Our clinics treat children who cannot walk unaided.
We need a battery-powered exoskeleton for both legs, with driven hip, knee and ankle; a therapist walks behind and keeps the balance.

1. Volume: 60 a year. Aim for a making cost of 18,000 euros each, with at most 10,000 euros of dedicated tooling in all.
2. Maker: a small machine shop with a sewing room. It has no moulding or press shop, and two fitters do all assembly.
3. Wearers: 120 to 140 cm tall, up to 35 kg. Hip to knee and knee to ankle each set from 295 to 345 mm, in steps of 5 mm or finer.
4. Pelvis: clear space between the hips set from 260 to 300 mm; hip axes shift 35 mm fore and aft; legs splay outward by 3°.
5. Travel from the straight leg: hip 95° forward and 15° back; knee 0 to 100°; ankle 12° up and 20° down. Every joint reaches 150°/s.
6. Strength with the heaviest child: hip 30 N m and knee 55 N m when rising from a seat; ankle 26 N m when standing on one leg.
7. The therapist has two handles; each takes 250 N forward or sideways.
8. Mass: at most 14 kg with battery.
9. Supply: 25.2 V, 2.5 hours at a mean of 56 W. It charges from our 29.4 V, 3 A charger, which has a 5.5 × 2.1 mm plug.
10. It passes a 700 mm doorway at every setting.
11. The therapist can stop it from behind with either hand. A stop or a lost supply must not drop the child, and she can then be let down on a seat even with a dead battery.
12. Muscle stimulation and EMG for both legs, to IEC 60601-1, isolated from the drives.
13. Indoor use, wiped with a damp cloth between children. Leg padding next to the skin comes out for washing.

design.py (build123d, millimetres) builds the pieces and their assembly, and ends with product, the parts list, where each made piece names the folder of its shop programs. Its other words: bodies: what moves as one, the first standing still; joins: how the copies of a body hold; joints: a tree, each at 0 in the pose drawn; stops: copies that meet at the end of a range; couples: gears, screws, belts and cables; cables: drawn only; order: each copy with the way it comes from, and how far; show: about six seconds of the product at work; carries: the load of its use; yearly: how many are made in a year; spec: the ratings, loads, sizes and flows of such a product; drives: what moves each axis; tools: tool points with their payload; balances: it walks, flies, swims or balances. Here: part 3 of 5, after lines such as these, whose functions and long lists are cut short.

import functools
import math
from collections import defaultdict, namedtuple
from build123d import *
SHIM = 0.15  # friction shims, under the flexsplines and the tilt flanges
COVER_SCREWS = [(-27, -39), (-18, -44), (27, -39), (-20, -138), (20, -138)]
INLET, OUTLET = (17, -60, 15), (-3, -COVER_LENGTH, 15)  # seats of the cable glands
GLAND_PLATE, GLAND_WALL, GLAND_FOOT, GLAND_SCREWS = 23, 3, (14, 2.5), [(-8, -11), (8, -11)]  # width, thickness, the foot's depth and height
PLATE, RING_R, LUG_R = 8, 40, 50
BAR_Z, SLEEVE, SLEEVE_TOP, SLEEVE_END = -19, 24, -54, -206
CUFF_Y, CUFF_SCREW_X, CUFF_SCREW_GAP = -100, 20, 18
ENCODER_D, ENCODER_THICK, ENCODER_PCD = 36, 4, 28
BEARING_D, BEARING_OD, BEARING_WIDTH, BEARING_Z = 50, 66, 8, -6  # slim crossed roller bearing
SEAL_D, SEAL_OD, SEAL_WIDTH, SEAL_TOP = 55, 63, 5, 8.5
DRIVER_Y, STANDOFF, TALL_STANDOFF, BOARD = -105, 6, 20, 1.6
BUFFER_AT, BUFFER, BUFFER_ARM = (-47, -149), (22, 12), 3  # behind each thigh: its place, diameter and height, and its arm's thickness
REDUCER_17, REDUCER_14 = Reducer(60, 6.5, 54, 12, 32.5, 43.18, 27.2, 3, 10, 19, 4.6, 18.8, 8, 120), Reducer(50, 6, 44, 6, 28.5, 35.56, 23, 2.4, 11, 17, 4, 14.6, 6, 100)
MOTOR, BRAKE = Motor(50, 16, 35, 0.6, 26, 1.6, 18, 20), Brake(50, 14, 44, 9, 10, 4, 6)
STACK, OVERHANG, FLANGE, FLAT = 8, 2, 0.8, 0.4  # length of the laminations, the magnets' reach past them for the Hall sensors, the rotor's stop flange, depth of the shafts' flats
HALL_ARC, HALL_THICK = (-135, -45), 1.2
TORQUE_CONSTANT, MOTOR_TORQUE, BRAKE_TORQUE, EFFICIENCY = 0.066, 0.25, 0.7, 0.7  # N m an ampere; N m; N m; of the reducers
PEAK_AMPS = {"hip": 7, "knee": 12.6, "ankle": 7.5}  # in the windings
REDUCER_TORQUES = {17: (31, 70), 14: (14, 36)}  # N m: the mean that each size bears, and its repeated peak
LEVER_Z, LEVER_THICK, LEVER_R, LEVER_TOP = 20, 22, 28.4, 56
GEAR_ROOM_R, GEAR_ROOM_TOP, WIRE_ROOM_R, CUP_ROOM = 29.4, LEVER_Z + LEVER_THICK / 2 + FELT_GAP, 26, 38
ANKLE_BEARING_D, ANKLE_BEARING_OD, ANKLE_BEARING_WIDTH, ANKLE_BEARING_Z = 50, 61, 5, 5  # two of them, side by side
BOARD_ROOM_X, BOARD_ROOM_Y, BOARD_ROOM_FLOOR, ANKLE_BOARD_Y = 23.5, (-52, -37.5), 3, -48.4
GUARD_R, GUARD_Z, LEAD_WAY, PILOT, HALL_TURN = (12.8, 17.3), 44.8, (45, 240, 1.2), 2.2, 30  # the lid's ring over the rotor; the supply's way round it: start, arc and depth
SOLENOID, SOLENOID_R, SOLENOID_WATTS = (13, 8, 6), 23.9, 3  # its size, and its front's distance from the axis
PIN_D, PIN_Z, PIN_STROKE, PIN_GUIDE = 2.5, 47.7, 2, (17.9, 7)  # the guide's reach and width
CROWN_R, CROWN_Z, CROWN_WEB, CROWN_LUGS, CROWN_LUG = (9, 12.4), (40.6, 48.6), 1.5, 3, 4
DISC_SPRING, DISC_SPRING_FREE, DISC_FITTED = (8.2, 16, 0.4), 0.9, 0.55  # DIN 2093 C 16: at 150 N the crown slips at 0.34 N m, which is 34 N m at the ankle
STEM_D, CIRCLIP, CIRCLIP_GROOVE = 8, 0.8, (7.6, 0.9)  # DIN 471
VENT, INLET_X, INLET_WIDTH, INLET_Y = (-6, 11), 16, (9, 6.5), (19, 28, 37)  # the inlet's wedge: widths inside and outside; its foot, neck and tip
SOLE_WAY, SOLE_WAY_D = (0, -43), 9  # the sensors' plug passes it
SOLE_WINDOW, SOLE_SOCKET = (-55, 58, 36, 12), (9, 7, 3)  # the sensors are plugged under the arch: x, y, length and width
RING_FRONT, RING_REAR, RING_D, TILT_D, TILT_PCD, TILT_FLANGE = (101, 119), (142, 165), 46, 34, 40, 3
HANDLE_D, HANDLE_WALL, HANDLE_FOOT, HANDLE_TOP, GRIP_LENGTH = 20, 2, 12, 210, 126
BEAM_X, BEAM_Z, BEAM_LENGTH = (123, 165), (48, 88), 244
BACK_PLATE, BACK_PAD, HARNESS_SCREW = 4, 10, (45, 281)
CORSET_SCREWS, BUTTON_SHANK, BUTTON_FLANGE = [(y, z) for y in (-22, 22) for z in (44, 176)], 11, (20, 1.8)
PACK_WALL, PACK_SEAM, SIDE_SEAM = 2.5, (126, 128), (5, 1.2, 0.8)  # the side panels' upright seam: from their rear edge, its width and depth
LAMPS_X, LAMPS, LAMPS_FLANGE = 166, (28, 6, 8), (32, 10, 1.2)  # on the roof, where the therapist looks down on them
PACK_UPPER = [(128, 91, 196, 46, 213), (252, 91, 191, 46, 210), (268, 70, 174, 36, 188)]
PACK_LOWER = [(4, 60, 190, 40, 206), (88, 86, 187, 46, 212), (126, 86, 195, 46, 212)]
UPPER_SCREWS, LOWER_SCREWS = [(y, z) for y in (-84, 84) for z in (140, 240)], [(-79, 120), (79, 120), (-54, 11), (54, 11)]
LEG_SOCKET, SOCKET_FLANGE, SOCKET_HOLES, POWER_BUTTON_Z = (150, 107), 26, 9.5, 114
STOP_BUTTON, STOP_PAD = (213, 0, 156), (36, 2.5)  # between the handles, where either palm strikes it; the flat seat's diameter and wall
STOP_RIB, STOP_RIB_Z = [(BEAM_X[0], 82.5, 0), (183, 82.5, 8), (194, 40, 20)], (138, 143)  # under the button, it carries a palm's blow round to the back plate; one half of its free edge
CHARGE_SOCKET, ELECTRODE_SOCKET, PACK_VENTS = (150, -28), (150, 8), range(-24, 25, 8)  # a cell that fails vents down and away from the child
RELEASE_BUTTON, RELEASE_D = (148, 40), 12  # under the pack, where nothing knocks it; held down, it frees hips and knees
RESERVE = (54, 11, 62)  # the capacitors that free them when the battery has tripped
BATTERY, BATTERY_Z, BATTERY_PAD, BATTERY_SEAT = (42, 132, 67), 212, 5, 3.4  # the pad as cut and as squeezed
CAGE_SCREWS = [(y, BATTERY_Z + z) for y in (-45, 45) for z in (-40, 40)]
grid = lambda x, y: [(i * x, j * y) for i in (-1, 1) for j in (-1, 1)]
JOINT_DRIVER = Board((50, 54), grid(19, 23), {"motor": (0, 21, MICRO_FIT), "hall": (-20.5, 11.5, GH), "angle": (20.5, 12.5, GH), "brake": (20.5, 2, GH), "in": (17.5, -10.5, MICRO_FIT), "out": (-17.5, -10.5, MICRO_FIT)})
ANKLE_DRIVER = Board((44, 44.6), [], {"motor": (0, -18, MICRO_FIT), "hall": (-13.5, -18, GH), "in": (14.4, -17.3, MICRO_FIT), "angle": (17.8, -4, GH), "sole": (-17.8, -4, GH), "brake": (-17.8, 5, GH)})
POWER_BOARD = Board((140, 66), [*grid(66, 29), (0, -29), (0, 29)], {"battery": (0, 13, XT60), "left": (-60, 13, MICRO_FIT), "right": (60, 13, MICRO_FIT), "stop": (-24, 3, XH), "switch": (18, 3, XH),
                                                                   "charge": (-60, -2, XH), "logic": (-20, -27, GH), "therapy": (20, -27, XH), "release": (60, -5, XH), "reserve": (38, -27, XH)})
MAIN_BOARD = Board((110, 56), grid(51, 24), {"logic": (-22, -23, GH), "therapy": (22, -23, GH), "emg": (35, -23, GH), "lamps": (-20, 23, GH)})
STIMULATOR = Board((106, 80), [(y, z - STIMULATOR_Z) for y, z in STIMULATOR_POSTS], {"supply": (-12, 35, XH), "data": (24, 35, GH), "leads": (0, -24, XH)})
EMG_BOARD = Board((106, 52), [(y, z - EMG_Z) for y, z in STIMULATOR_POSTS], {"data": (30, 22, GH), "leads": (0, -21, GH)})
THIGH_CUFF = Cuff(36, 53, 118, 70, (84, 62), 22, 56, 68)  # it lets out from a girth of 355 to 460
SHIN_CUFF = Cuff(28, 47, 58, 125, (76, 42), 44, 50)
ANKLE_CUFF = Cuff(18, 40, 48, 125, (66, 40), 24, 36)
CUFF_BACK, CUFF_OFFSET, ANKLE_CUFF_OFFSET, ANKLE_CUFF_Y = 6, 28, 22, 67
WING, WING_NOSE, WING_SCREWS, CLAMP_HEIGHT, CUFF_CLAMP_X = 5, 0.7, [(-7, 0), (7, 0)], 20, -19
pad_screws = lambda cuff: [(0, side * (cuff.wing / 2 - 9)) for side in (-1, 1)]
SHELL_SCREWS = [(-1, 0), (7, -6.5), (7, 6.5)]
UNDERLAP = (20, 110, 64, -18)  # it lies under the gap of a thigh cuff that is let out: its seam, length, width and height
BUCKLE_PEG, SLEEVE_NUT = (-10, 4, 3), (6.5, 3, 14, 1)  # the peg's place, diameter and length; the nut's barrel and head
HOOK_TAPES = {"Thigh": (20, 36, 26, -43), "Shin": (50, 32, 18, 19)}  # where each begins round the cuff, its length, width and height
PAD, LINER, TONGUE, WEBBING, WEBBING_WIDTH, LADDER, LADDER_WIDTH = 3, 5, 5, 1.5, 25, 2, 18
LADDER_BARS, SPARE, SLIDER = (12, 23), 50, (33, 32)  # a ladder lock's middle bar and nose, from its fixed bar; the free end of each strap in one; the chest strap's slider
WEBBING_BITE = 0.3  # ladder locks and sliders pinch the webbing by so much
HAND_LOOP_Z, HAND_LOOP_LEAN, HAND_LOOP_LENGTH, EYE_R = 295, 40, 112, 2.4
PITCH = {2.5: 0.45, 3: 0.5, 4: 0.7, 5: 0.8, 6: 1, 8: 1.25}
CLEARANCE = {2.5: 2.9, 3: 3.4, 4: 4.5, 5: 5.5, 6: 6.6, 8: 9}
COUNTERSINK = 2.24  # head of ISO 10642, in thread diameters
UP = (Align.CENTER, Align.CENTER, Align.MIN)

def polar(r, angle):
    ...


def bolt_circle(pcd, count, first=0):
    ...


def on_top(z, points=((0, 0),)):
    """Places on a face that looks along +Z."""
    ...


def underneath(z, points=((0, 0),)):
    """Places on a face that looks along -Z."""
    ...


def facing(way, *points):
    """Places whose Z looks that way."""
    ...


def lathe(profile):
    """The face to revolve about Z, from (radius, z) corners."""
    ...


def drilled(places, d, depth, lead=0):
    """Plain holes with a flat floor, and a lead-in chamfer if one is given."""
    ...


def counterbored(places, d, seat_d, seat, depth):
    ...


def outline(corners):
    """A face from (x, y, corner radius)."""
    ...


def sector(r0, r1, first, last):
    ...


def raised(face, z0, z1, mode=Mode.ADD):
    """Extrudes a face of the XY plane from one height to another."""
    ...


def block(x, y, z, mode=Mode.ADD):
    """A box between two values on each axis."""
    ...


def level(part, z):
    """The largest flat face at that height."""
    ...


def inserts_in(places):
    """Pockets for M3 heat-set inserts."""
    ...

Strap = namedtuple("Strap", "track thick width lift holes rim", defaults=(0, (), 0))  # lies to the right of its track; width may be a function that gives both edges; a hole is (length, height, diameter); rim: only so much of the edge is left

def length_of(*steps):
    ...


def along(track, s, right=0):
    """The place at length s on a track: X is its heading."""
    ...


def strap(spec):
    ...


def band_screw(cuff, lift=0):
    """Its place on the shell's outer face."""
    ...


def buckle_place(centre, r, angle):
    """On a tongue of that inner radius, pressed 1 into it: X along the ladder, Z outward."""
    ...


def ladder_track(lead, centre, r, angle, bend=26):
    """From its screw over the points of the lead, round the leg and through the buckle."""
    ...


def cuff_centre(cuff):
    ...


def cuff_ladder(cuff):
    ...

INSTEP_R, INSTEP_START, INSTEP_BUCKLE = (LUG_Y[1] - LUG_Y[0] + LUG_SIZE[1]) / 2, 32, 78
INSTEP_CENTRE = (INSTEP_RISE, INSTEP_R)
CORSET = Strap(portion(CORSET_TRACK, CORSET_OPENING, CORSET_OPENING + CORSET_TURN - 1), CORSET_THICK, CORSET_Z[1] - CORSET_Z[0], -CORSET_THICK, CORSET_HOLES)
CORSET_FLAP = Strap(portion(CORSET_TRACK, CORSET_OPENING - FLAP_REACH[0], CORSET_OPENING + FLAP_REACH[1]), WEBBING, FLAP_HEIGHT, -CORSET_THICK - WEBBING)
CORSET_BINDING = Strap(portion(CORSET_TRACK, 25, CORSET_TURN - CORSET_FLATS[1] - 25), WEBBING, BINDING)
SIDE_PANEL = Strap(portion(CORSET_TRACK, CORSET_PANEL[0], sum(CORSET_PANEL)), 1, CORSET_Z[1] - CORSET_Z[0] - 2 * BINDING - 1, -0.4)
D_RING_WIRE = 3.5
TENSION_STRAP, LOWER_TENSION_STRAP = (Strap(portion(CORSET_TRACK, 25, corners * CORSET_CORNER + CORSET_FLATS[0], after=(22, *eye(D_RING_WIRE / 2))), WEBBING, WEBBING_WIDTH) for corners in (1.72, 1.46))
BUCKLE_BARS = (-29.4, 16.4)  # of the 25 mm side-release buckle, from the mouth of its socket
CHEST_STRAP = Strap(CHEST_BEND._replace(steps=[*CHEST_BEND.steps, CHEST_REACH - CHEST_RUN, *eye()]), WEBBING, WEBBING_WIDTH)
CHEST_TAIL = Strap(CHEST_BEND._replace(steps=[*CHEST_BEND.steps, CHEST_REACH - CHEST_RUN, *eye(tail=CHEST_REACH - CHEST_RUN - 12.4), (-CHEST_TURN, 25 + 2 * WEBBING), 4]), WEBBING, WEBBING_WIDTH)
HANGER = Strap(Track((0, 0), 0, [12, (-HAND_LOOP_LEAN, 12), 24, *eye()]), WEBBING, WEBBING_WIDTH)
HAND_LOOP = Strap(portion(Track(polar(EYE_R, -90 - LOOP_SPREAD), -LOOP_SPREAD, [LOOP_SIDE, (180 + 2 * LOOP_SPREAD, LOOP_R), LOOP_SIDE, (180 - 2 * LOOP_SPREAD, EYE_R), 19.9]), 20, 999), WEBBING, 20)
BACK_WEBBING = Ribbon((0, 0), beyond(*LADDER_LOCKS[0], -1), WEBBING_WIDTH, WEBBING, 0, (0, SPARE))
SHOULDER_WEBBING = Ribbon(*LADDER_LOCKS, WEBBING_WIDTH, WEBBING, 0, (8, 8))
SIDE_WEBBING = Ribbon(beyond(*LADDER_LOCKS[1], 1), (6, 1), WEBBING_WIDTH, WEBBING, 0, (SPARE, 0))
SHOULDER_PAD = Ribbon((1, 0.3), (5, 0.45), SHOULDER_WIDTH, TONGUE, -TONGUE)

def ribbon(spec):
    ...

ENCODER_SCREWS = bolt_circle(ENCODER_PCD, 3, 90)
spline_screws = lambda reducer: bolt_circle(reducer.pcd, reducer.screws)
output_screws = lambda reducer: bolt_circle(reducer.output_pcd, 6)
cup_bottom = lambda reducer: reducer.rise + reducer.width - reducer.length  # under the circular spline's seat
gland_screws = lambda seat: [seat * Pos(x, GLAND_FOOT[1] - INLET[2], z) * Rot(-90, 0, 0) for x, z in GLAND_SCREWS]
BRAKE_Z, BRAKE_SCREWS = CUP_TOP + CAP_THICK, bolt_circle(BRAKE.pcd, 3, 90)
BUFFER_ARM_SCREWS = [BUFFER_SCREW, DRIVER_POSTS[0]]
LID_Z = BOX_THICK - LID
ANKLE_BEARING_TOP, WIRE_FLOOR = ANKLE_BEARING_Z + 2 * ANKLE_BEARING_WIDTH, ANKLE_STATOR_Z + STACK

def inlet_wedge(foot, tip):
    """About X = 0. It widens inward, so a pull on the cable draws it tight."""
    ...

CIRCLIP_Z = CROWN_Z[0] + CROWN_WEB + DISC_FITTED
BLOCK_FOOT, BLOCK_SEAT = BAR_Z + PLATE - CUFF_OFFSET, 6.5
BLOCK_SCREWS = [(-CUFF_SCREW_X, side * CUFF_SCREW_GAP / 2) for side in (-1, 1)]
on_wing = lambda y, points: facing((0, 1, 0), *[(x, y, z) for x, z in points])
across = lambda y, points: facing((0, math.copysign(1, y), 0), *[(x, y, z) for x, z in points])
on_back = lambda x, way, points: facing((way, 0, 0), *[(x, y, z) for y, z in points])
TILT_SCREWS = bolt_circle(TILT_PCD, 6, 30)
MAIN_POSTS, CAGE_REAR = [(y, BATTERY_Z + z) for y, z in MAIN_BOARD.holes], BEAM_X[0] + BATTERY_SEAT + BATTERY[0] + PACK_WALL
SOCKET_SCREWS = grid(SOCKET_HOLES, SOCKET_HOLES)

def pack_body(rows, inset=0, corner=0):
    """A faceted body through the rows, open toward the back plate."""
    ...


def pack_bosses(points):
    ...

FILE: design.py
def make_pack_upper():
    low, shoulder, roof = PACK_UPPER
    room = [low, (shoulder[0] - 1, *shoulder[1:]), (roof[0] - PACK_WALL, roof[1] + 1.5, roof[2] + 1.5, roof[3], roof[4] + 1.5)]
    with BuildPart() as rib:
        add(pack_body([low, shoulder], PACK_WALL / 2))
        block((BEAM_X[0], 300), (-100, 100), STOP_RIB_Z, Mode.INTERSECT)
        extrude(outline([(x, -y, r) for x, y, r in STOP_RIB] + STOP_RIB[::-1]), amount=shoulder[0], mode=Mode.SUBTRACT)
    with BuildPart() as shell:
        add(pack_body(PACK_UPPER))
        fillet([edge for edge in shell.edges() if edge.center().X > BEAM_X[0] and edge.center().Z > low[0] + 1], 2.5)
        add(pack_body(room, PACK_WALL), mode=Mode.SUBTRACT)
        with Locations(*facing((-1, 0, 0), STOP_BUTTON)):
            Cylinder(STOP_PAD[0] / 2, STOP_PAD[1], align=UP)
        drilled(facing((1, 0, 0), Vector(STOP_BUTTON) - Vector(STOP_PAD[1], 0, 0)), STOP_PAD[0] - 6, 2)
        drilled(facing((1, 0, 0), STOP_BUTTON), 16.2, 2 * STOP_PAD[1])
        add(rib.part)
        block((LAMPS_X - LAMPS[0] / 2 - 0.2, LAMPS_X + LAMPS[0] / 2 + 0.2), (-LAMPS[1] / 2 - 0.2, LAMPS[1] / 2 + 0.2), (roof[0] - 2 * PACK_WALL, roof[0]), Mode.SUBTRACT)
        inset, width, depth = SIDE_SEAM
        seam = outline([(x - inset + edge, z, 0) for edge, rows in ((0, (low, shoulder)), (-width, (shoulder, low))) for z, _, x, *_ in rows])
        for side in (-1, 1):
            extrude(Plane.XZ.offset(side * (low[1] - depth)) * seam, amount=depth + 1, dir=(0, -side, 0), mode=Mode.SUBTRACT)
        block((100, BEAM_X[0]), (-100, 100), (0, 300), Mode.SUBTRACT)
        pack_bosses(UPPER_SCREWS)
    return shell.part


def make_pack_seal():  # under the upper shell's edge, it reaches in to the lower shell's lip
    upper, lower = PACK_UPPER[0], PACK_LOWER[2]
    with BuildPart() as seal:
        add(pack_body([(z, *upper[1:]) for z in PACK_SEAM], corner=2.5))
        add(pack_body([(z, *lower[1:]) for z in (PACK_SEAM[0] - 1, PACK_SEAM[1] + 1)], 1), mode=Mode.SUBTRACT)
        block((100, BEAM_X[0]), (-100, 100), (0, 300), Mode.SUBTRACT)
    return seal.part


def make_pack_lower():
    floor, waist, top = PACK_LOWER
    with BuildPart() as shell:
        add(pack_body(PACK_LOWER, corner=4))
        fillet([edge for edge in level(shell, floor[0]).edges() if edge.center().X > BEAM_X[0]], 2.5)
        add(pack_body([top, (PACK_SEAM[1] - 0.2, *top[1:])], 1))  # lip behind the seam
        add(pack_body([(floor[0] + PACK_WALL, floor[1] + 0.6, *floor[2:]), waist, top, (PACK_SEAM[1] + 1, *top[1:])], PACK_WALL), mode=Mode.SUBTRACT)
        block((100, BEAM_X[0]), (-100, 100), (0, 300), Mode.SUBTRACT)
        block((100, BEAM_X[1] + 0.5), (-100, 100), (BEAM_Z[0] - 0.5, BEAM_Z[1] + 0.5), Mode.SUBTRACT)
        with BuildSketch(Plane.XY.offset(floor[0])):
            with Locations(*[(188, y) for y in PACK_VENTS]):
                SlotOverall(20, 2)
        extrude(amount=PACK_WALL + 1, mode=Mode.SUBTRACT)
        for y in (-top[1], top[1]):
            drilled(across(y, [(LEG_SOCKET[0] + x, LEG_SOCKET[1] + z) for x, z in SOCKET_SCREWS]), CLEARANCE[3], 4)
        drilled(across(top[1], [LEG_SOCKET]) + across(-top[1], [LEG_SOCKET]) + underneath(floor[0], [ELECTRODE_SOCKET]), 16.2, 4)
        drilled(underneath(floor[0], [CHARGE_SOCKET]) + on_back(top[4], 1, [(0, POWER_BUTTON_Z)]), 8.2, 4)
        drilled(underneath(floor[0], [RELEASE_BUTTON]), RELEASE_D + 0.2, 4)
        pack_bosses(LOWER_SCREWS)
    return shell.part


def make_battery_cage():
    deep, wide, high = BATTERY
    x, y, z = (BEAM_X[0], BEAM_X[0] + BATTERY_SEAT + deep), wide / 2 + 0.4, (BATTERY_Z - high / 2 - 0.4, BATTERY_Z + high / 2 + 0.4)
    with BuildPart() as cage:
        block((x[0], x[1] + PACK_WALL), (-y - PACK_WALL, y + PACK_WALL), (z[0] - PACK_WALL, z[1] + PACK_WALL))
        fillet([edge for edge in cage.edges() if edge.center().X > x[0] + 1], 2.5)
        pack_bosses(CAGE_SCREWS)
        block(x, (-y, y), z, Mode.SUBTRACT)
        for middle in (-42, 0, 42):
            block((x[1], x[1] + 5), (middle - 15, middle + 15), (BATTERY_Z - 18, BATTERY_Z + 18), Mode.SUBTRACT)
        with Locations(*on_back(CAGE_REAR, 1, MAIN_POSTS)):
            Cylinder(3.7, STANDOFF, align=UP)
        inserts_in(on_back(CAGE_REAR + STANDOFF, 1, MAIN_POSTS))
        block((x[0], x[0] + 30), (-8, 8), (z[0] - 5, z[0]), Mode.SUBTRACT)  # for the leads
        drilled(on_back(BEAM_X[0], -1, CORSET_SCREWS), 6, 2)  # for the tips of the corset's screws
    return cage.part


def make_battery_pad():
    with BuildPart() as pad:
        with BuildSketch():
            RectangleRounded(BATTERY[1], BATTERY[2], 4)
        extrude(amount=BATTERY_PAD)
    return pad.part


def circuit_board(board):
    with BuildPart() as bare:
        with BuildSketch():
            Rectangle(*board.size)
            if board.holes:
                with Locations(*board.holes):
                    Circle(1.6, mode=Mode.SUBTRACT)
        extrude(amount=BOARD)
    return bare.part


def make_joint_driver():
    return circuit_board(JOINT_DRIVER)


def make_ankle_driver():
    return circuit_board(ANKLE_DRIVER)


def make_power_board():
    return circuit_board(POWER_BOARD)


def make_main_board():
    return circuit_board(MAIN_BOARD)


def make_stimulator_board():
    return circuit_board(STIMULATOR)


def make_emg_board():
    return circuit_board(EMG_BOARD)


# ================================================================ Corset and harness


def make_corset():
    return strap(CORSET)


def make_corset_flap():  # hook tape inside the opening
    return strap(CORSET_FLAP)


def make_corset_binding():
    return strap(CORSET_BINDING)


def make_corset_panel():
    return strap(SIDE_PANEL)


def make_tension_strap():
    return strap(TENSION_STRAP)


def make_lower_tension_strap():
    return strap(LOWER_TENSION_STRAP)


HARNESS_EYE = Vector(BEAM_X[0], -HARNESS_SCREW[0], HARNESS_SCREW[1])

@functools.cache
def make_back_strap_left():
    with BuildPart() as webbing:
        add(ribbon(BACK_WEBBING), clean=False)
        drilled(facing((-1, 0, 0), HARNESS_EYE), 5.5, WEBBING)
    return webbing.part


def make_back_strap_right():
    return mirror(make_back_strap_left(), Plane.XZ)


@functools.cache
def make_side_strap_left():
    return ribbon(SIDE_WEBBING)


def make_side_strap_right():
    return mirror(make_side_strap_left(), Plane.XZ)


@functools.cache
def make_shoulder_strap_left():
    return ribbon(SHOULDER_WEBBING)


def make_shoulder_strap_right():
    return mirror(make_shoulder_strap_left(), Plane.XZ)


@functools.cache
def make_shoulder_pad_left():
    return ribbon(SHOULDER_PAD)


def make_shoulder_pad_right():
    return mirror(make_shoulder_pad_left(), Plane.XZ)


def make_chest_strap():
    return strap(CHEST_STRAP)


def make_chest_tail():
    return strap(CHEST_TAIL)


def make_loop_hanger():
    return strap(HANGER)


def make_hand_loop():
    return strap(HAND_LOOP)


# ================================================================ Standard parts

CAP_HEADS = {2.5: (4.5, 2), 3: (5.5, 2.5), 4: (7, 3), 5: (8.5, 4), 6: (10, 5)}  # ISO 4762: diameter and key
BUTTON_HEADS = {3: (5.7, 2), 4: (7.6, 2.5), 5: (9.5, 3), 8: (14, 5)}  # ISO 7380
SMALL_KEYS = {2.5: 1.5, 3: 2, 4: 2.5, 5: 3}  # ISO 10642


def hexagon(across, z0, z1, mode=Mode.ADD):
    raised(Face(Wire.make_polygon([polar(across / math.sqrt(3), 60 * k) for k in range(6)])), z0, z1, mode)


def shank(d, length):
    return [(0, -length), (d / 2, -length, min(0.12 * d, 0.6))]


def turned(profile):
    with BuildPart() as part:
        revolve(lathe(profile), Axis.Z)
    return part.part


def make_ring(bore, od, thick):
    return turned([(bore / 2, 0), (od / 2, 0), (od / 2, thick), (bore / 2, thick)])


def make_pin(d, length):
    return turned([(0, 0), (d / 2, 0, d / 10), (d / 2, length, d / 10), (0, length)])


def make_cap_screw(d, length):
    head, key = CAP_HEADS[d]
    with BuildPart() as screw:
        revolve(lathe([*shank(d, length), (d / 2, 0), (head / 2, 0), (head / 2, d, d / 10), (0, d)]), Axis.Z)
        hexagon(key, 0.45 * d, d, Mode.SUBTRACT)
    return screw.part


def make_button_screw(d, length):
    (head, key), height = BUTTON_HEADS[d], 0.55 * d
    with BuildPart() as screw:
        with BuildSketch(Plane.XZ):
            with BuildLine():
                Polyline((0.2 * head, height), (0, height), (0, -length), (0.38 * d, -length), (d / 2, 0.12 * d - length), (d / 2, 0), (head / 2, 0), (head / 2, 0.15 * height))
                RadiusArc((0.2 * head, height), (head / 2, 0.15 * height), 0.52 * head)
            make_face()
        revolve(axis=Axis.Z)
        hexagon(key, 0.4 * height, height, Mode.SUBTRACT)
    return screw.part


def make_flanged_screw(d, length):
    """ISO 7380-2."""
    with BuildPart() as screw:
        add(make_button_screw(d, length))
        Cylinder(2.35 * d / 2, 0.2 * d, align=UP)
    return screw.part


def make_countersunk_screw(d, length):
    with BuildPart() as screw:
        revolve(lathe([*shank(d, length), (d / 2, (1 - COUNTERSINK) * d / 2), (COUNTERSINK * d / 2, 0), (0, 0)]), Axis.Z)
        hexagon(SMALL_KEYS[d], -0.44 * d, 0, Mode.SUBTRACT)
    return screw.part


def make_sleeve_nut():
    """From the end of its barrel."""
    barrel, length, head, thick = SLEEVE_NUT
    with BuildPart() as nut:
        revolve(lathe([(2.5, 0), (barrel / 2, 0, 0.2), (barrel / 2, length), (head / 2, length), (head / 2, length + thick, 0.5), (2.5, length + thick)]), Axis.Z)
        with Locations(*on_top(length + thick / 2, bolt_circle(0.7 * head, 2))):  # for a pin spanner
            Cylinder(0.8, thick, mode=Mode.SUBTRACT)
    return nut.part


def make_disc_spring():  # as fitted
    (bore, od, thick), rise = DISC_SPRING, DISC_FITTED - DISC_SPRING[2]
    return turned([(od / 2, 0), (od / 2, thick), (bore / 2, rise + thick), (bore / 2, rise)])


def make_circlip():
    r = CIRCLIP_GROOVE[0] / 2
    with BuildPart() as clip:
        with BuildSketch():
            with Locations((0, 0.3)):
                Circle(r + 1.2)
            with Locations((-2.1, -r - 0.8), (2.1, -r - 0.8)):
                RectangleRounded(2.4, 4, 0.6)
            Circle(r, mode=Mode.SUBTRACT)
            with Locations((0, -r)):
                Rectangle(1.8, r, mode=Mode.SUBTRACT)
            with Locations((-2.1, -r - 1.6), (2.1, -r - 1.6)):
                Circle(0.6, mode=Mode.SUBTRACT)
        extrude(amount=CIRCLIP)
    return clip.part


def make_set_screw(d, length):
    with BuildPart() as screw:
        revolve(lathe([*shank(d, length), (d / 2, 0), (0, 0)]), Axis.Z)
        hexagon(d / 2, -0.39 * length, 0, Mode.SUBTRACT)
    return screw.part


def make_nut(d, across, thick):
    with BuildPart() as nut:
        hexagon(across, 0, thick)
        Hole(d / 2)
    return nut.part


def make_insert():
    return turned([(1.5, -6), (2, -6), (2, 0), (1.5, 0)])


STANDOFFS, STANDOFF_FLATS, UNDERCUT = {STANDOFF: (4, 4.5, 1.3), TALL_STANDOFF: (6, 6, 4.45)}, 5.5, 1.5 * PITCH[3]  # by height: stud, depth of the thread, grams


def make_standoff(height):
    stud, depth, _ = STANDOFFS[height]
    with BuildPart() as standoff:
        Cylinder(0.59 * STANDOFF_FLATS, height, align=UP)
        chamfer(standoff.edges().filter_by(GeomType.CIRCLE), 0.08 * STANDOFF_FLATS)
        with BuildSketch():
            RegularPolygon(STANDOFF_FLATS / 2, 6, major_radius=False, rotation=30)
        extrude(amount=height, mode=Mode.INTERSECT)
        drilled(on_top(height), 3, depth)
        neck = 1.5 - 0.65 * PITCH[3]
        revolve(lathe([(0, -stud), (1.5, -stud, 0.6 * PITCH[3]), (1.5, -UNDERCUT), (neck, -UNDERCUT), (neck, 0), (0, 0)]), Axis.Z)
    return standoff.part


def make_o_ring():
    with BuildPart() as ring:
        Torus(REDUCER_17.od / 2 + 0.5, 0.5)
    return ring.part


def make_lip_seal():
    inner, outer = SEAL_D / 2, SEAL_OD / 2
    return turned([(inner + 1.2, 0), (outer, 0), (outer, SEAL_WIDTH, 0.3), (outer - 1, SEAL_WIDTH), (outer - 1, 1), (inner + 1.4, 1), (inner + 1, 2.8), (inner, 2.8), (inner - 0.15, 2.2)])


GLAND_HEIGHT, GLAND_THREAD = 25, 8


def make_gland():
    with BuildPart() as gland:
        revolve(lathe([(0, -GLAND_THREAD), (8, -GLAND_THREAD), (8, 0), (7.6, 0), (7.6, 19), (10.6, 19), (10.1, 21.5), (7.6, GLAND_HEIGHT), (0, GLAND_HEIGHT)]), Axis.Z)
        hexagon(19, 0, 3.5)
        hexagon(18.4, 5.5, 19)
        Hole(5.1)
    return gland.part


def make_grommet():
    return turned([(2.2, -5), (9.5, -5, 0.8), (9.5, -3), (8.1, -3), (8.1, 0), (9.5, 0), (9.5, 2, 0.8), (4.5, 2), (3.3, 7), (2.2, 7)])


def make_cable_sleeve():
    """About the cable's axis, which runs along Y."""
    half, (root, neck, tip) = (LID_Z - WIRE_FLOOR) / 2, INLET_Y
    with BuildPart() as sleeve:
        raised(inlet_wedge(root, neck + 1), -half, half)
        with Locations((-INLET_X, 0)):
            Cylinder(WIRE_ROOM_R, 2 * half, mode=Mode.SUBTRACT)
        with Locations(Pos(0, neck + 1) * Rot(-90, 0, 0)):
            Cone(INLET_WIDTH[1] / 2 - 0.1, 2.7, tip - neck - 1, align=UP)
        drilled(facing((0, 1, 0), (0, tip, 0)), 4.4, tip)
    return sleeve.part


def make_small_grommet():
    r, wall = SOLE_WAY_D / 2, BOARD_ROOM_FLOOR
    return turned([(0.4, -wall - 0.8), (r + 0.8, -wall - 0.8, 0.5), (r + 0.8, -wall), (r, -wall), (r, 0), (r + 0.8, 0), (r + 0.8, 0.8, 0.5), (0.4, 0.8)])


# ================================================================ Drive components


RollerBearing = namedtuple("RollerBearing", "bore od width roller")
ROLLER_BEARING, THIN_BEARING = RollerBearing(BEARING_D, BEARING_OD, BEARING_WIDTH, 2.5), RollerBearing(ANKLE_BEARING_D, ANKLE_BEARING_OD, ANKLE_BEARING_WIDTH, 1.4)


def make_roller_outer_ring(bearing):
    bore, od, width, roller = bearing
    pitch, middle = (bore + od) / 4 + 0.25, width / 2
    return turned([(pitch, 0), (od / 2, 0, 0.3), (od / 2, width, 0.3), (pitch, width), (pitch, middle + roller), (pitch + roller, middle), (pitch, middle - roller)])


def make_roller_inner_ring(bearing):  # the row of crossed rollers is one ridge on this ring
    bore, od, width, roller = bearing
    pitch, middle = (bore + od) / 4, width / 2
    return turned([(bore / 2, 0, 0.3), (pitch - 0.25, 0), (pitch - 0.25, middle - roller), (pitch, middle - roller), (pitch + roller, middle), (pitch, middle + roller), (pitch - 0.25, middle + roller),
                   (pitch - 0.25, width), (bore / 2, width, 0.3)])


BallBearing = namedtuple("BallBearing", "bore shoulder od width")
BEARING_686, BEARING_688 = BallBearing(6, 8.2, 13, 5), BallBearing(8, 10.6, 16, 5)


def make_inner_ring(bearing):
    r, middle = bearing.shoulder / 2, bearing.width / 2
    return turned([(bearing.bore / 2, 0), (r, 0), (r, middle - 0.5), (r - 0.4, middle), (r, middle + 0.5), (r, bearing.width), (bearing.bore / 2, bearing.width)])


def make_outer_ring(bearing):  # the row of balls is one ridge on this ring
    r, middle = bearing.shoulder / 2 + 0.2, bearing.width / 2
    return turned([(r, 0), (bearing.od / 2, 0, 0.2), (bearing.od / 2, bearing.width, 0.2), (r, bearing.width), (r, middle + 0.7), (r - 0.56, middle), (r, middle - 0.7)])


def make_circular_spline(reducer, hole):
    with BuildPart() as ring:
        bore = 0.501 * reducer.teeth_d
        revolve(lathe([(bore, 0), (reducer.od / 2, 0, 0.5), (reducer.od / 2, reducer.width, 0.5), (bore, reducer.width)]), Axis.Z)
        drilled(on_top(reducer.width, spline_screws(reducer)), hole, reducer.width)
    return ring.part


def make_flexspline(reducer):
    r, t, low, boss = 0.4965 * reducer.teeth_d, 0.012 * reducer.teeth_d, cup_bottom(reducer), reducer.boss / 2
    with BuildPart() as cup:
        revolve(lathe([(reducer.bore / 2, low), (boss, low), (boss, low + t / 2), (r - 4 * t, low + t / 2), (r - t / 2, low + 4 * t), (r - t / 2, -t), (r, 0), (r, reducer.width), (r - 1.5 * t, reducer.width),
                       (r - 1.5 * t, low + 4.5 * t), (r - 4.5 * t, low + 1.5 * t), (boss, low + 1.5 * t), (boss, low + reducer.boss_thick), (reducer.bore / 2, low + reducer.boss_thick)]), Axis.Z)
        drilled(underneath(low, output_screws(reducer)), 3.5, reducer.boss_thick)
    return cup.part


def friction_shim(bore, od, screws):
    with BuildPart() as shim:
        add(make_ring(bore, od, SHIM))
        drilled(on_top(SHIM, screws), CLEARANCE[3], SHIM)
    return shim.part


def make_flexspline_shim(reducer):
    return friction_shim(reducer.bore + 0.2, reducer.boss, output_screws(reducer))


def make_spline_shim():
    return friction_shim(CUP_ROOM + 0.2, REDUCER_14.od - 0.2, spline_screws(REDUCER_14))


def make_tilt_shim():
    return friction_shim(TILT_D + 0.2, RING_D, TILT_SCREWS)


def hub_screws(reducer, r):
    """The wave generator's two set screws, at that radius."""
    z = reducer.width + reducer.rise / 2
    return facing((1, 0, 0), (r, 0, z)) + facing((0, -1, 0), (0, -r, z))


def make_wave_generator(reducer):
    rim, race, ball, face, top = 0.475 * reducer.teeth_d, 0.41 * reducer.teeth_d, 0.028 * reducer.teeth_d, reducer.width - 0.3, reducer.width + reducer.rise
    with BuildPart() as plug:
        revolve(lathe([(reducer.shaft / 2, 0), (rim, 0), (rim, face), (race + ball, face), (race + ball, face / 2), (race - ball, face / 2), (race - ball, face), (reducer.hub / 2, face),
                       (reducer.hub / 2, top), (reducer.shaft / 2, top)]), Axis.Z)
        drilled(hub_screws(reducer, reducer.hub / 2), 3, reducer.hub / 2 - 1)
    return plug.part


def make_stator():
    with BuildPart() as stack:
        add(make_ring(MOTOR.gap_d, MOTOR.od, STACK))
        with Locations((0, 0, STACK / 2)):
            with PolarLocations(MOTOR.gap_d / 2, MOTOR.slots):
                Box(2.4, 1.2, STACK, mode=Mode.SUBTRACT)
    return stack.part


WINDING_TOP, WINDING_R = (MOTOR.length + STACK) / 2, (MOTOR.gap_d / 2 + 1.3, MOTOR.od / 2 - MOTOR.rim)


def make_windings():
    tall, (inner, outer) = (MOTOR.length - STACK) / 2, WINDING_R
    with BuildPart() as windings:
        for root, end in ((0, -tall), (STACK, STACK + tall)):
            revolve(lathe([(inner, root), (outer, root), (outer, end, 0.3 * tall), (inner, end, 0.3 * tall)]), Axis.Z)
        with Locations((0, 0, -tall), (0, 0, STACK + tall)):
            with PolarLocations((inner + outer) / 2, MOTOR.slots):
                Box(outer - inner + 2, 0.8, 1.5 * tall, mode=Mode.SUBTRACT)
    return windings.part


def make_hall_board():
    with BuildPart() as board:
        raised(sector(MOTOR.gap_d / 2 + 0.4, WINDING_R[1] - 0.3, *HALL_ARC), WINDING_TOP, WINDING_TOP + HALL_THICK)
        for k in (-1, 0, 1):
            with Locations(Rot(0, 0, k * 240 / MOTOR.poles - 90) * Pos(MOTOR.gap_d / 2 + 0.65, 0, STACK + 0.2)):
                Box(1, 2.8, WINDING_TOP + 0.6 - STACK, align=UP)
    return board.part


def make_rotor():
    outer = MOTOR.gap_d / 2 - MOTOR.gap
    with BuildPart() as rotor:
        add(make_ring(MOTOR.bore, 2 * outer, STACK + OVERHANG))
        with PolarLocations(outer, MOTOR.poles):
            Box(outer - MOTOR.bore / 2, 0.5, STACK + OVERHANG, align=UP, mode=Mode.SUBTRACT)
    return rotor.part


def make_brake_body():  # with its friction disc, which floats on the hub's square
    r, room, disc = BRAKE.od / 2, BRAKE.hub / 2 + 1.7, BRAKE.hub_height + 1
    with BuildPart() as body:
        revolve(lathe([(room, 0), (r, 0), (r, 1.5), (r - 0.6, 1.5), (r - 0.6, disc), (r, disc), (r, BRAKE.height, 0.4), (4.5, BRAKE.height), (4.5, disc), (room, disc)]), Axis.Z)
        counterbored(on_top(BRAKE.height, BRAKE_SCREWS), 2.5, 5, BRAKE.height - BRAKE.seat, BRAKE.height)
    return body.part


def make_brake_hub():
    r = BRAKE.bore / 2
    with BuildSketch() as bore:
        Circle(r)
        with Locations((2 * r - FLAT, 0)):
            Rectangle(2 * r, 2 * r, mode=Mode.SUBTRACT)
    with BuildPart() as hub:
        with BuildSketch():
            RectangleRounded(BRAKE.hub, BRAKE.hub, 2)
            add(bore.face(), mode=Mode.SUBTRACT)
        extrude(amount=BRAKE.hub_height)
    return hub.part


def make_solenoid_body():
    """Along X from its front."""
    length, width, thick = SOLENOID
    with BuildPart() as body:
        with BuildSketch():
            with Locations((length / 2, 0)):
                RectangleRounded(length, width, 1.5)
        extrude(amount=thick / 2, both=True)
        drilled(facing((-1, 0, 0), (0, 0, 0)), PIN_D + 0.05, length - 3)
    return body.part


def make_solenoid_pin():  # drawn in, as it is for walking; along Z from its tip
    r, length = PIN_D / 2 - 0.025, SOLENOID_R - GUARD_R[0] + SOLENOID[0] - 3
    return turned([(0, 0), (r, 0, 0.4), (r, length), (0, length)])


def make_angle_encoder():
    with BuildPart() as encoder:
        Cylinder(ENCODER_D / 2, ENCODER_THICK, align=UP)
        with Locations((0, 0, ENCODER_THICK)):
            Box(5, 5, 1, align=UP)
        drilled(underneath(0, ENCODER_SCREWS), 2.5, ENCODER_THICK)
    return encoder.part


def make_arc_scale():
    with BuildPart() as scale:
        raised(sector(LEVER_R, LEVER_R + 0.7, -118, -62), -4, 4)
    return scale.part


READER = (14, 3.6, 10)


def make_scale_reader():
    with BuildPart() as reader:
        Box(*READER, align=(Align.CENTER, Align.MIN, Align.CENTER))
    return reader.part


# ================================================================ Electrical fittings

SOCKET_REAR, PLUG_LENGTH = 12, 36


def make_electrode_socket():
    return turned([(0, -SOCKET_REAR), (7, -SOCKET_REAR), (7, -PACK_WALL - 2.5), (9.5, -PACK_WALL - 2.5), (9.5, -PACK_WALL), (8, -PACK_WALL), (8, 9, 0.4), (6.5, 9), (6.5, 0), (0, 0)])


def make_leg_socket():  # its flange lies inside the shell
    with BuildPart() as socket:
        revolve(lathe([(0, -SOCKET_REAR), (7, -SOCKET_REAR), (7, -PACK_WALL), (8, -PACK_WALL), (8, 9, 0.4), (6.5, 9), (6.5, 0), (0, 0)]), Axis.Z)
        with BuildSketch(Plane.XY.offset(-PACK_WALL)):
            RectangleRounded(SOCKET_FLANGE, SOCKET_FLANGE, 3)
        extrude(amount=-3)
        drilled(on_top(-PACK_WALL, SOCKET_SCREWS), 3, 3)
    return socket.part


def make_cable_plug():
    with BuildPart() as plug:
        revolve(lathe([(0, 1), (6.4, 1), (6.4, 9), (8, 9), (8, 3), (10, 3, 0.5), (10, 14, 0.5), (8.5, 14), (8.5, 24), (7.5, 24), (6, PLUG_LENGTH), (5.1, PLUG_LENGTH), (5.1, 24), (0, 24)]), Axis.Z)
        with Locations((0, 0, 8.5)):
            with PolarLocations(10.4, 16):
                Cylinder(0.9, 12, mode=Mode.SUBTRACT)
    return plug.part


SOLE_PLUG = (7, 5, 2)


def make_sole_socket():
    with BuildPart() as socket:
        Box(*SOLE_SOCKET, align=UP)
        with Locations((0, 0, SOLE_SOCKET[2] - SOLE_PLUG[2])):
            Box(SOLE_PLUG[0] + 0.1, SOLE_PLUG[1] + 0.1, SOLE_PLUG[2], align=UP, mode=Mode.SUBTRACT)
    return socket.part


def make_sole_plug():
    with BuildPart() as plug:
        Box(*SOLE_PLUG, align=UP)
        chamfer(plug.edges().group_by(Axis.Z)[0], 0.3)
    return plug.part


def make_charge_socket():
    return turned([(0, -13), (3.25, -13), (3.25, -8), (4, -8), (4, 0), (5, 0), (5, 2), (2.8, 2), (2.8, -7), (1, -7), (1, 1), (0, 1)])


def make_power_button():
    return turned([(0, -16), (3.2, -16), (3.2, -9), (4, -9), (4, 0), (5, 0), (5, 1.5, 0.7), (3, 1.5), (3, 2.4, 0.4), (0, 2.4)])


RELEASE_DEEP = 14


def make_release_button():  # its head lies below its rim
    r = RELEASE_D / 2
    return turned([(0, -RELEASE_DEEP), (r - 1, -RELEASE_DEEP), (r - 1, -9), (r, -9), (r, 0), (r + 1.5, 0), (r + 1.5, 3, 0.7), (r - 1, 3), (r - 1, 2.2), (0, 2.2)])


def make_status_lamps():  # four lenses in a row
    with BuildPart() as lamps:
        with Locations((0, 0, -LAMPS[2])):
            Box(*LAMPS, align=UP)
        with BuildSketch():
            RectangleRounded(*LAMPS_FLANGE[:2], 3)
        extrude(amount=LAMPS_FLANGE[2])
        with GridLocations(LAMPS[0] / 4, 0, 4, 1):
            Cylinder(2.4, LAMPS_FLANGE[2] + 0.5, align=UP)
    return lamps.part


def make_reserve():
    with BuildPart() as module:
        Box(*RESERVE, align=(Align.CENTER, Align.MIN, Align.CENTER))
        fillet(module.edges().filter_by(Axis.X), 4)
    return module.part


STOP_DEEP, STOP_TRAVEL, STOP_TABS = 34, 4, grid(4.4, 6.65)


def make_stop_body():
    with BuildPart() as body:
        revolve(lathe([(0, -9.5), (8, -9.5), (8, 0), (10, 0), (10, 5, 1), (6.7, 5), (6.7, 0), (0, 0)]), Axis.Z)
    return body.part


def make_stop_head():
    with BuildPart() as head:
        revolve(lathe([(0, STOP_TRAVEL), (6.55, STOP_TRAVEL), (6.55, 13), (15, 13, 1), (15, 27), (0, 27)]), Axis.Z)
        fillet(head.edges().group_by(Axis.Z)[-1], 7)
    return head.part


def make_stop_contacts():
    with BuildPart() as contacts:
        block((-10, 10), (-10, 10), (-15.5, -9.5))
        fillet(contacts.edges().filter_by(Axis.Z), 2)
        with Locations((0, 0, -28)):
            with GridLocations(8.8, 0, 2, 1):
                Box(8.5, 17.8, 12.5, align=UP)
        with Locations(*on_top(-STOP_DEEP, STOP_TABS)):
            Box(2.8, 0.5, STOP_DEEP - 28, align=UP)
    return contacts.part


def make_battery():
    with BuildPart() as pack:
        Box(*BATTERY, align=(Align.MIN, Align.CENTER, Align.CENTER))
        fillet(pack.edges().filter_by(Axis.Z), 8)
    return pack.part


# ================================================================ Buckles, straps and grips


def make_ratchet_buckle():
    """X along the ladder, Z outward: a frame with its stud and peg, the pumping lever and the release pawl."""
    inner, floor = LADDER_WIDTH / 2 + 0.4, 2
    with BuildPart() as buckle:
        extrude(Plane.XZ * outline([(-19, 0, 0), (19, 0, 0), (19, 7, 2), (10, 16, 4), (-2, 16, 4), (-19, 10, 3)]), amount=inner + 2.4, both=True)
        block((-20, 20), (-inner, inner), (floor, 20), Mode.SUBTRACT)
        extrude(Plane.XZ * outline([(0, 5, 2), (10, 5, 2), (12, 13, 3), (28, 15, 1), (28, 18, 1), (8, 19, 8), (-1, 14, 3)]), amount=inner, both=True)
        extrude(Plane.XZ * outline([(-13, 4.4, 0), (-5, 4.4, 0), (-5, 11, 2), (-22, 16, 1), (-23, 13, 1), (-14, 9, 2)]), amount=inner, both=True)
        block((16, 24), (-5, 5), (12, 20), Mode.SUBTRACT)
        with Locations(Pos(5, 0, 10.5) * Rot(90, 0, 0), Pos(-10, 0, 8) * Rot(90, 0, 0)):
            Cylinder(2, 2 * inner + 6.4)
        revolve(lathe([*shank(5, sum(SLEEVE_NUT[1::2]) - 0.2), (2.5, 0), (0, 0)]), Axis.Z)
        with Locations((BUCKLE_PEG[0], 0, -BUCKLE_PEG[2])):
            Cylinder(BUCKLE_PEG[1] / 2, BUCKLE_PEG[2], align=UP)
    return buckle.part


def ladder(track):
    with BuildPart() as toothed:
        add(strap(Strap(track, LADDER, LADDER_WIDTH, 0, [(9, 0, 5.5)])))
        with Locations(*[along(track, s, LADDER) for s in range(26, int(length_of(*track.steps)) - 4, 4)]):
            Box(2, 1.4, LADDER_WIDTH - 4, mode=Mode.SUBTRACT)
    return toothed.part


def make_cuff_ladder(cuff):
    return ladder(cuff_ladder(cuff))


def make_instep_ladder():
    return ladder(ladder_track([(-9, 0), (12, 0)], INSTEP_CENTRE, INSTEP_R, INSTEP_BUCKLE, 18))


def make_d_ring():
    """Its straight bar lies along Y."""
    half = WEBBING_WIDTH / 2 + 4.5
    with BuildPart() as ring:
        with BuildLine() as path:
            FilletPolyline((7, half), (0, half), (0, -half), (7, -half), radius=4)
            ThreePointArc((7, -half), (7 + half, 0), (7, half))
        with BuildSketch(Plane.XZ):
            Circle(D_RING_WIRE / 2)
        sweep(path=path.wire())
    return ring.part


BUCKLE_WIDTH, BUCKLE_THICK = 31, 8


def make_buckle_socket():
    with BuildPart() as socket:
        with BuildSketch():
            with Locations((-15.5, 0)):
                RectangleRounded(31, BUCKLE_WIDTH, 3)
            with Locations((-13.4, -19.2), (-13.4, 19.2)):
                Ellipse(6.9, 8.4, mode=Mode.SUBTRACT)
        extrude(amount=BUCKLE_THICK)
        extrude(Plane.XZ * outline([(0, 0, 0), (0, BUCKLE_THICK, 0), (-15.7, BUCKLE_THICK, 0), (-31, 5.6, 0), (-31, 2.4, 0), (-15.7, 0, 0)]), amount=BUCKLE_WIDTH, both=True, mode=Mode.INTERSECT)
        block((-22.4, 0), (-13, 13), (1.4, 6.6), Mode.SUBTRACT)
        block((-20.1, -6), (-16, 16), (1.4, 6.6), Mode.SUBTRACT)
        block((BUCKLE_BARS[0] + 1.6, BUCKLE_BARS[0] + 5.1), (-13, 13), (0, BUCKLE_THICK), Mode.SUBTRACT)
    return socket.part


def make_buckle_plug():
    prong = [(1, 10), (1, 12.8), (-6.2, 12.8), (-6.2, 15.5), (-13.7, 14.6), (-21.4, 7.4), (-21.4, 5.3), (-13.7, 10)]
    with BuildPart() as plug:
        extrude(Plane.XZ * outline([(0.1, 0, 0), (0.1, BUCKLE_THICK, 0), (3.6, BUCKLE_THICK, 0), (18, 5.6, 0), (18, 2.4, 0), (3.6, 0, 0)]), amount=BUCKLE_WIDTH / 2, both=True)
        for side in (-1, 1):
            raised(outline([(x, side * y, 0) for x, y in prong]), 1.6, 6.4)
        block((-17, 1), (-1.9, 1.9), (1.6, 6.4))
        for bar in (BUCKLE_BARS[1], BUCKLE_BARS[1] - 6.7):
            block((bar - 5.1, bar - 1.6), (-13, 13), (0, BUCKLE_THICK), Mode.SUBTRACT)
    return plug.part


def make_ladder_lock():
    """About the place of its fixed bar on the webbing: X toward the strap that it sets, which goes round the middle bar and out under the nose."""
    (middle, nose), half, axis = LADDER_BARS, WEBBING_WIDTH / 2 + 0.5, WEBBING + EYE_R
    with BuildPart() as lock:
        extrude(Plane.XZ * outline([(-4, 0, 1), (nose + 4, 0, 1), (nose + 4, 6.5, 2), (-4, 8, 3)]), amount=half + 2.5, both=True)
        block((-5, nose + 5), (-half, half), (0, 9), Mode.SUBTRACT)
        with Locations(*[Pos(x, 0, axis) * Rot(90, 0, 0) for x in (0, middle)]):
            Cylinder(EYE_R - 0.05, 2 * half + 1)
        extrude(Plane.XZ * outline([(nose - 1, 2 * WEBBING + 0.3, 0), (nose + 3, 2 * WEBBING - WEBBING_BITE, 0), (nose + 8, 6, 0.5), (nose + 7, 7.5, 0.5), (nose - 1, 6.5, 0.5)]), amount=half + 0.5, both=True)
    return lock.part


def make_strap_slider():
    """About the top of the shoulder strap, which runs through it along X; the chest strap comes in from the side."""
    (length, width), half = SLIDER, WEBBING_WIDTH / 2 + 0.2
    with BuildPart() as slider:
        with BuildSketch(Plane.XY.offset(-2 * WEBBING)):
            RectangleRounded(length, width, 3)
            with GridLocations(0, 12, 1, 2):
                RectangleRounded(2 * half - 2, 8, 1, mode=Mode.SUBTRACT)
        extrude(amount=3 * WEBBING + 2.5)
        chamfer(level(slider, WEBBING + 2.5).outer_wire().edges(), 0.8)
        block((-length, length), (-half, half), (WEBBING_BITE - WEBBING, 0), Mode.SUBTRACT)
        block((-half, half), (-width, width), (-2 * WEBBING, WEBBING), Mode.SUBTRACT)
    return slider.part


def make_buffer():
    d, height = BUFFER
    with BuildPart() as buffer:
        Cylinder(d / 2, height, align=UP)
        fillet(buffer.edges().group_by(Axis.Z)[-1], 4)
        drilled(underneath(0), 4, 6)
    return buffer.part


def make_grip():
    """From its open end; the grooves run round it in waves."""
    with BuildPart() as grip:
        revolve(lathe([(HANDLE_D / 2, 0), (17.5, 0, 1), (17.5, 6, 1), (14.5, 8), (14.5, GRIP_LENGTH - 13), (17.5, GRIP_LENGTH - 11), (17.5, GRIP_LENGTH, 2.5), (0, GRIP_LENGTH), (0, GRIP_LENGTH - 3), (HANDLE_D / 2, GRIP_LENGTH - 3)]), Axis.Z)
        with BuildPart(mode=Mode.SUBTRACT):
            for z in range(18, GRIP_LENGTH - 24, 17):
                extrude(Plane.XZ * outline([(-16, z, 0), (0, z + 7, 5), (16, z, 0), (16, z + 4, 0), (0, z + 11, 5), (-16, z + 4, 0)]), amount=16, both=True)
            Cylinder(13.3, GRIP_LENGTH, align=UP, mode=Mode.SUBTRACT)
    return grip.part


# ================================================================ Assembly: every copy is placed in the order in which it is fitted

PLACES, BODIES, JOINS, CABLES = defaultdict(list), defaultdict(list, pelvis=[]), [], []
JOINTS, COUPLES, DRIVES, STOPS, TOOLS = [], [], [], [], []
SIDES = {-1: "left", 1: "right"}
HERE, OUT, IN = Pos(), (0, 0, 1), (0, 0, -1)
at_z = lambda z: Pos(0, 0, z)


def spot(frame, *point):
    return [round(value, 4) for value in (frame * Pos(*point)).position]


def heading(frame, way):
    return [round(value, 6) for value in ((frame * Pos(*way)).position - frame.position).normalized()]


def frame_at(origin, x_dir, z_dir):
    return Plane(origin=origin, x_dir=x_dir, z_dir=z_dir).location


class Bench:
    """A sub-assembly: its frame, the body that its pieces belong to unless another is named, and its steps."""

    def __init__(self, name, frame, body, steps=None):
        self.name, self.frame, self.body, self.steps = name, frame, body, [] if steps is None else steps

    def aside(self, name, at=HERE, body=None):
        return Bench(f"{self.name} {name}", self.frame * at, body or self.body)

    def moved(self, at, body=None):
        """The same sub-assembly, seen from another frame."""
        return Bench(self.name, self.frame * at, body or self.body, self.steps)

    def lay(self, name, at=HERE, body=None, **joins):
        PLACES[name].append(self.frame * at)
        copy = f"{name}-{len(PLACES[name])}"
        BODIES[body or self.body].append(copy)
        for how, others in joins.items():
            JOINS.extend([copy, other, how] for other in ([others] if isinstance(others, str) else others))
        return copy

    def step(self, copies, way=OUT, travel=70):
        self.steps.append({"put": copies, "from": heading(self.frame, way), "travel": travel} if self.steps else {"put": copies})
        return copies

    def put(self, name, at=HERE, way=OUT, travel=70, body=None, **joins):
        return self.step([self.lay(name, at, body, **joins)], way, travel)[0]

    def drive(self, name, places, travel=60, body=None, **joins):
        """Screws and the like, which all come along their own axis."""
        return self.step([self.lay(name, at, body, **joins) for at in places], heading(places[0], OUT), travel)

    def thread(self, name, at=HERE, **joins):
        """A strap that is fed through a buckle or round a bar."""
        self.steps.append({"put": [self.lay(name, at, **joins)], "in_place": "threaded"})
        return self.steps[-1]["put"][0]

    def bearing(self, name, at, outer_body, inner_body, way, **joins):
        return self.step([self.lay(f"{name} outer ring", at, outer_body), self.lay(f"{name} inner ring", at, inner_body, **joins)], way)

    def fit(self, group, way=OUT, travel=90):
        self.steps.append({"group": group.name, "steps": group.steps})
        self.steps.append({"put": [f"@{group.name}"], "from": heading(self.frame, way), "travel": travel})

    def way(self, *points, body=None):
        """Points of a cable: (x, y, z), or with its direction as a fourth item."""
        return [(body or self.body, spot(self.frame, *point[:3]), heading(self.frame, point[3]) if len(point) > 3 else None) for point in points]


def cable(d, finish, points):
    """Where a point names no direction, the cable runs from the point before it toward the one after."""
    run = lambda k: heading(HERE, tuple(Vector(points[min(k + 1, len(points) - 1)][1]) - Vector(points[max(k - 1, 0)][1])))
    CABLES.append({"d": d, "finish": f"{finish} rubber", "through": [[body, point, way or run(k)] for k, (body, point, way) in enumerate(points)]})


def plug_on(board, name, at):
    """Where the wires leave a board's upright plug."""
    x, y, height = board.plugs[name]
    return tuple(spot(at, x, y, BOARD + height))


def joint(name, kind, on, frame, axis, limits, **more):
    JOINTS.append({"name": name, "type": kind, "on": on, "moves": more.pop("moves"), "at": spot(frame, 0, 0, 0), "axis": heading(HERE, axis), **({"range": list(limits)} if limits else {}), **more})


def stator_in(bench, z, seat):
    """The stator comes as one unit, and is bonded."""
    return bench.step([bench.lay("Stator 50", at_z(z), glue=seat), bench.lay("Windings 50", at_z(z)), bench.lay("Hall board 50", at_z(z))])[0]


def spindle_of(bench, body, seats, name, size, reducer, spline_z, stator_z, bearings, screw, crown_body=None):
    """Shaft, rotor and wave generator. Both bearings are pressed on here, by their inner rings, and later slip into their seats."""
    spindle, bearing = bench.aside("rotor", body=body), "Bearing 688" if reducer.shaft == 8 else "Bearing 686"
    shaft = spindle.put(name)
    rotor = spindle.put("Rotor 50", at_z(stator_z), OUT if crown_body else IN, glue=shaft)
    if crown_body:
        crown = spindle.put("Brake crown", body=crown_body)
        spring = spindle.put("Disc spring", at_z(CROWN_Z[0] + CROWN_WEB))
        spindle.put("Circlip", at_z(CIRCLIP_Z), snap=shaft)
        joint(crown_body, "hinge", body, spindle.frame * at_z(CROWN_Z[0]), heading(spindle.frame, OUT), None, moves=crown_body, holds_by=[spring, crown])
    wave = spindle.put(f"Wave generator {size}", at_z(spline_z), IN)
    for place in hub_screws(reducer, reducer.shaft / 2 - FLAT + screw):
        spindle.drive(f"Set screw M3x{screw}", [at_z(spline_z) * place])
    spindle.put(f"Spacer {reducer.shaft}", at_z(bearings[0] + 5), IN)
    for z, seat, way in zip(bearings, seats, (IN, OUT)):
        spindle.bearing(bearing, at_z(z), seat, body, way, press=shaft)
    bench.fit(spindle)
    return shaft, rotor, wave


def drive_of(name, by, size, ratio):
    """What motor and reducer give together, within what the reducer bears."""
    gain, (mean, peak) = abs(ratio) * EFFICIENCY, REDUCER_TORQUES[size]
    DRIVES.append({"joint": name, "by": by, "rated": round(min(mean, MOTOR_TORQUE * gain)), "peak": round(min(peak, PEAK_AMPS[name.split()[1]] * TORQUE_CONSTANT * gain)),
                   "speed": round(math.degrees(24 / TORQUE_CONSTANT / abs(ratio)) - 5, -1), "brake": True})


def board_on(bench, name, board, at, height):
    bench.drive(f"Standoff M3x{height}", [at * place for place in on_top(-height, board.holes)])
    return bench.put(name, at, heading(at, OUT))


def strap_screw(bench, name, seat, travel=14):
    """A strap's end, under a washer."""
    bench.drive("Washer M5", [seat], travel)
    bench.drive(name, [seat * at_z(1)], travel)


def buckled(bench, name, piping, seat):
    """A tongue or instep pad with its edge tape. The ratchet buckle's stud and peg go through it, and a flat nut sinks into its back."""
    pad = bench.put(name)
    bench.put(piping, way=heading(seat, OUT), sew=pad)
    bench.put("Ratchet buckle", seat, heading(seat, OUT))
    bench.drive("Sleeve nut M5", [seat * Rot(180, 0, 0)], 20)
    return pad

def cuff_on(bench, size, cuff, pad, liner, up):
    """Wing, pad, tongue and straps; the bench stands in the cuff's frame."""
    shelled = cuff is not ANKLE_CUFF
    bench.put(f"{size} wing", HERE if shelled else frame_at((0, 0, 0), (1, 0, 0), (0, 1, 0)), (0, 1, 0))
    bench.drive(f"Countersunk screw M4x{12 if shelled else 10}", on_wing(0, SHELL_SCREWS if shelled else WING_SCREWS))
    wrap = bench.aside("wrap")
    pad = wrap.put(pad)
    seat, front = buckle_place(cuff_centre(cuff), cuff.r, cuff.buckle), wrap.aside("tongue")
    tongue = buckled(front, f"{size} tongue", f"{size} piping", seat)
    wrap.fit(front, heading(seat, OUT))
    JOINS.append([tongue, pad, "sew"])
    wrap.put(f"{size} band", travel=100, sew=[pad, tongue])
    if shelled:  # the shell slips in between pad and band
        height = up[2] * HOOK_TAPES[size][3]
        wrap.put(f"{size} tape", at_z(height), (0, -1, 0), sew=pad)
    bench.fit(wrap, *(((0, 0, height), 130) if shelled else ((0, 1, 0), 60)))
    bench.drive("Flanged screw M4x6", on_wing(PAD / 2, pad_screws(cuff)), 20)
    if shelled:
        strap_screw(bench, "Button screw M5x8", band_screw(cuff, WEBBING))
    liner = bench.put(liner, way=up, travel=170, glue=pad)  # it holds by hook tape and comes out for washing
    if cuff.spare:
        bench.put(f"{size} underlap", at_z(up[2] * UNDERLAP[3]), up, 170, sew=liner)
    bench.thread(f"{size} ladder")
    strap_screw(bench, "Button screw M5x8", *facing((0, -1, 0), (cuff.eye, -WING - LADDER, 0)))


def cuff_frame(side, y, z):
    return frame_at((0, y, z), (side, 0, 0), (0, side, 0))


def gland_seats(hand):
    return frame_at((hand * INLET[0], *INLET[1:]), (0, hand, 0), (hand, 0, 0)), frame_at((hand * OUTLET[0], *OUTLET[1:]), (1, 0, 0), (0, -1, 0))


def loop_end(bench, word, seat, thin=False):
    """A loop comes finished, with a plate and a plug at each end that goes under a cover."""
    entry = bench.aside(word, seat)
    plate = entry.put("Gland plate")
    if thin:
        entry.drive("Grommet", [HERE], snap=plate)
    else:
        entry.drive("Cable gland", [HERE])
        entry.drive("Gland nut", underneath(-GLAND_WALL), 12)
    bench.fit(entry)
    bench.drive("Button screw M3x8", gland_screws(seat))


def close_module(bench, side, hand, cuff):
    """Once the limb below hangs in the telescope: its loop is plugged, and cover and cuff go on."""
    loop_end(bench, "outlet", gland_seats(hand)[1], thin=cuff is SHIN_CUFF)
    lid, screws = bench.aside("cover"), [(hand * x, y) for x, y in COVER_SCREWS]
    lid.drive("Insert M3", underneath(0, screws), press=lid.put(f"Cover {'A' if hand > 0 else 'B'}"))  # all inserts are knurled and set with heat
    bench.fit(lid)
    bench.drive("Countersunk screw M3x12", underneath(-PLATE, screws))
    if cuff is THIGH_CUFF:
        rest, turn = bench.aside("buffer"), at_z(-PLATE - BUFFER_ARM) if hand > 0 else at_z(-PLATE) * Rot(0, 180, 0)
        place = (hand * BUFFER_AT[0], BUFFER_AT[1])
        rest.put("Buffer arm", turn)
        rest.drive("Buffer", on_top(-PLATE, [place]))
        rest.drive("Button screw M4x8", underneath(-PLATE - BUFFER_ARM, [place]))
        bench.fit(rest, IN)
        bench.drive("Button screw M3x6", underneath(-PLATE - BUFFER_ARM, [(hand * x, y) for x, y in BUFFER_ARM_SCREWS]))
    saddle = bench.moved(cuff_frame(side, CUFF_Y, BAR_Z - CUFF_OFFSET))
    saddle.put("Cuff block", way=(0, 1, 0))
    saddle.drive("Cap screw M5x35", on_wing(-WING - BLOCK_SEAT, BLOCK_SCREWS))
    cuff_on(saddle, *(("Shin", cuff, "Shin pad", "Shin liner") if cuff is SHIN_CUFF else ("Thigh", cuff, f"Thigh pad {SIDES[side]}", f"Thigh liner {SIDES[side]}")), (0, 0, side))
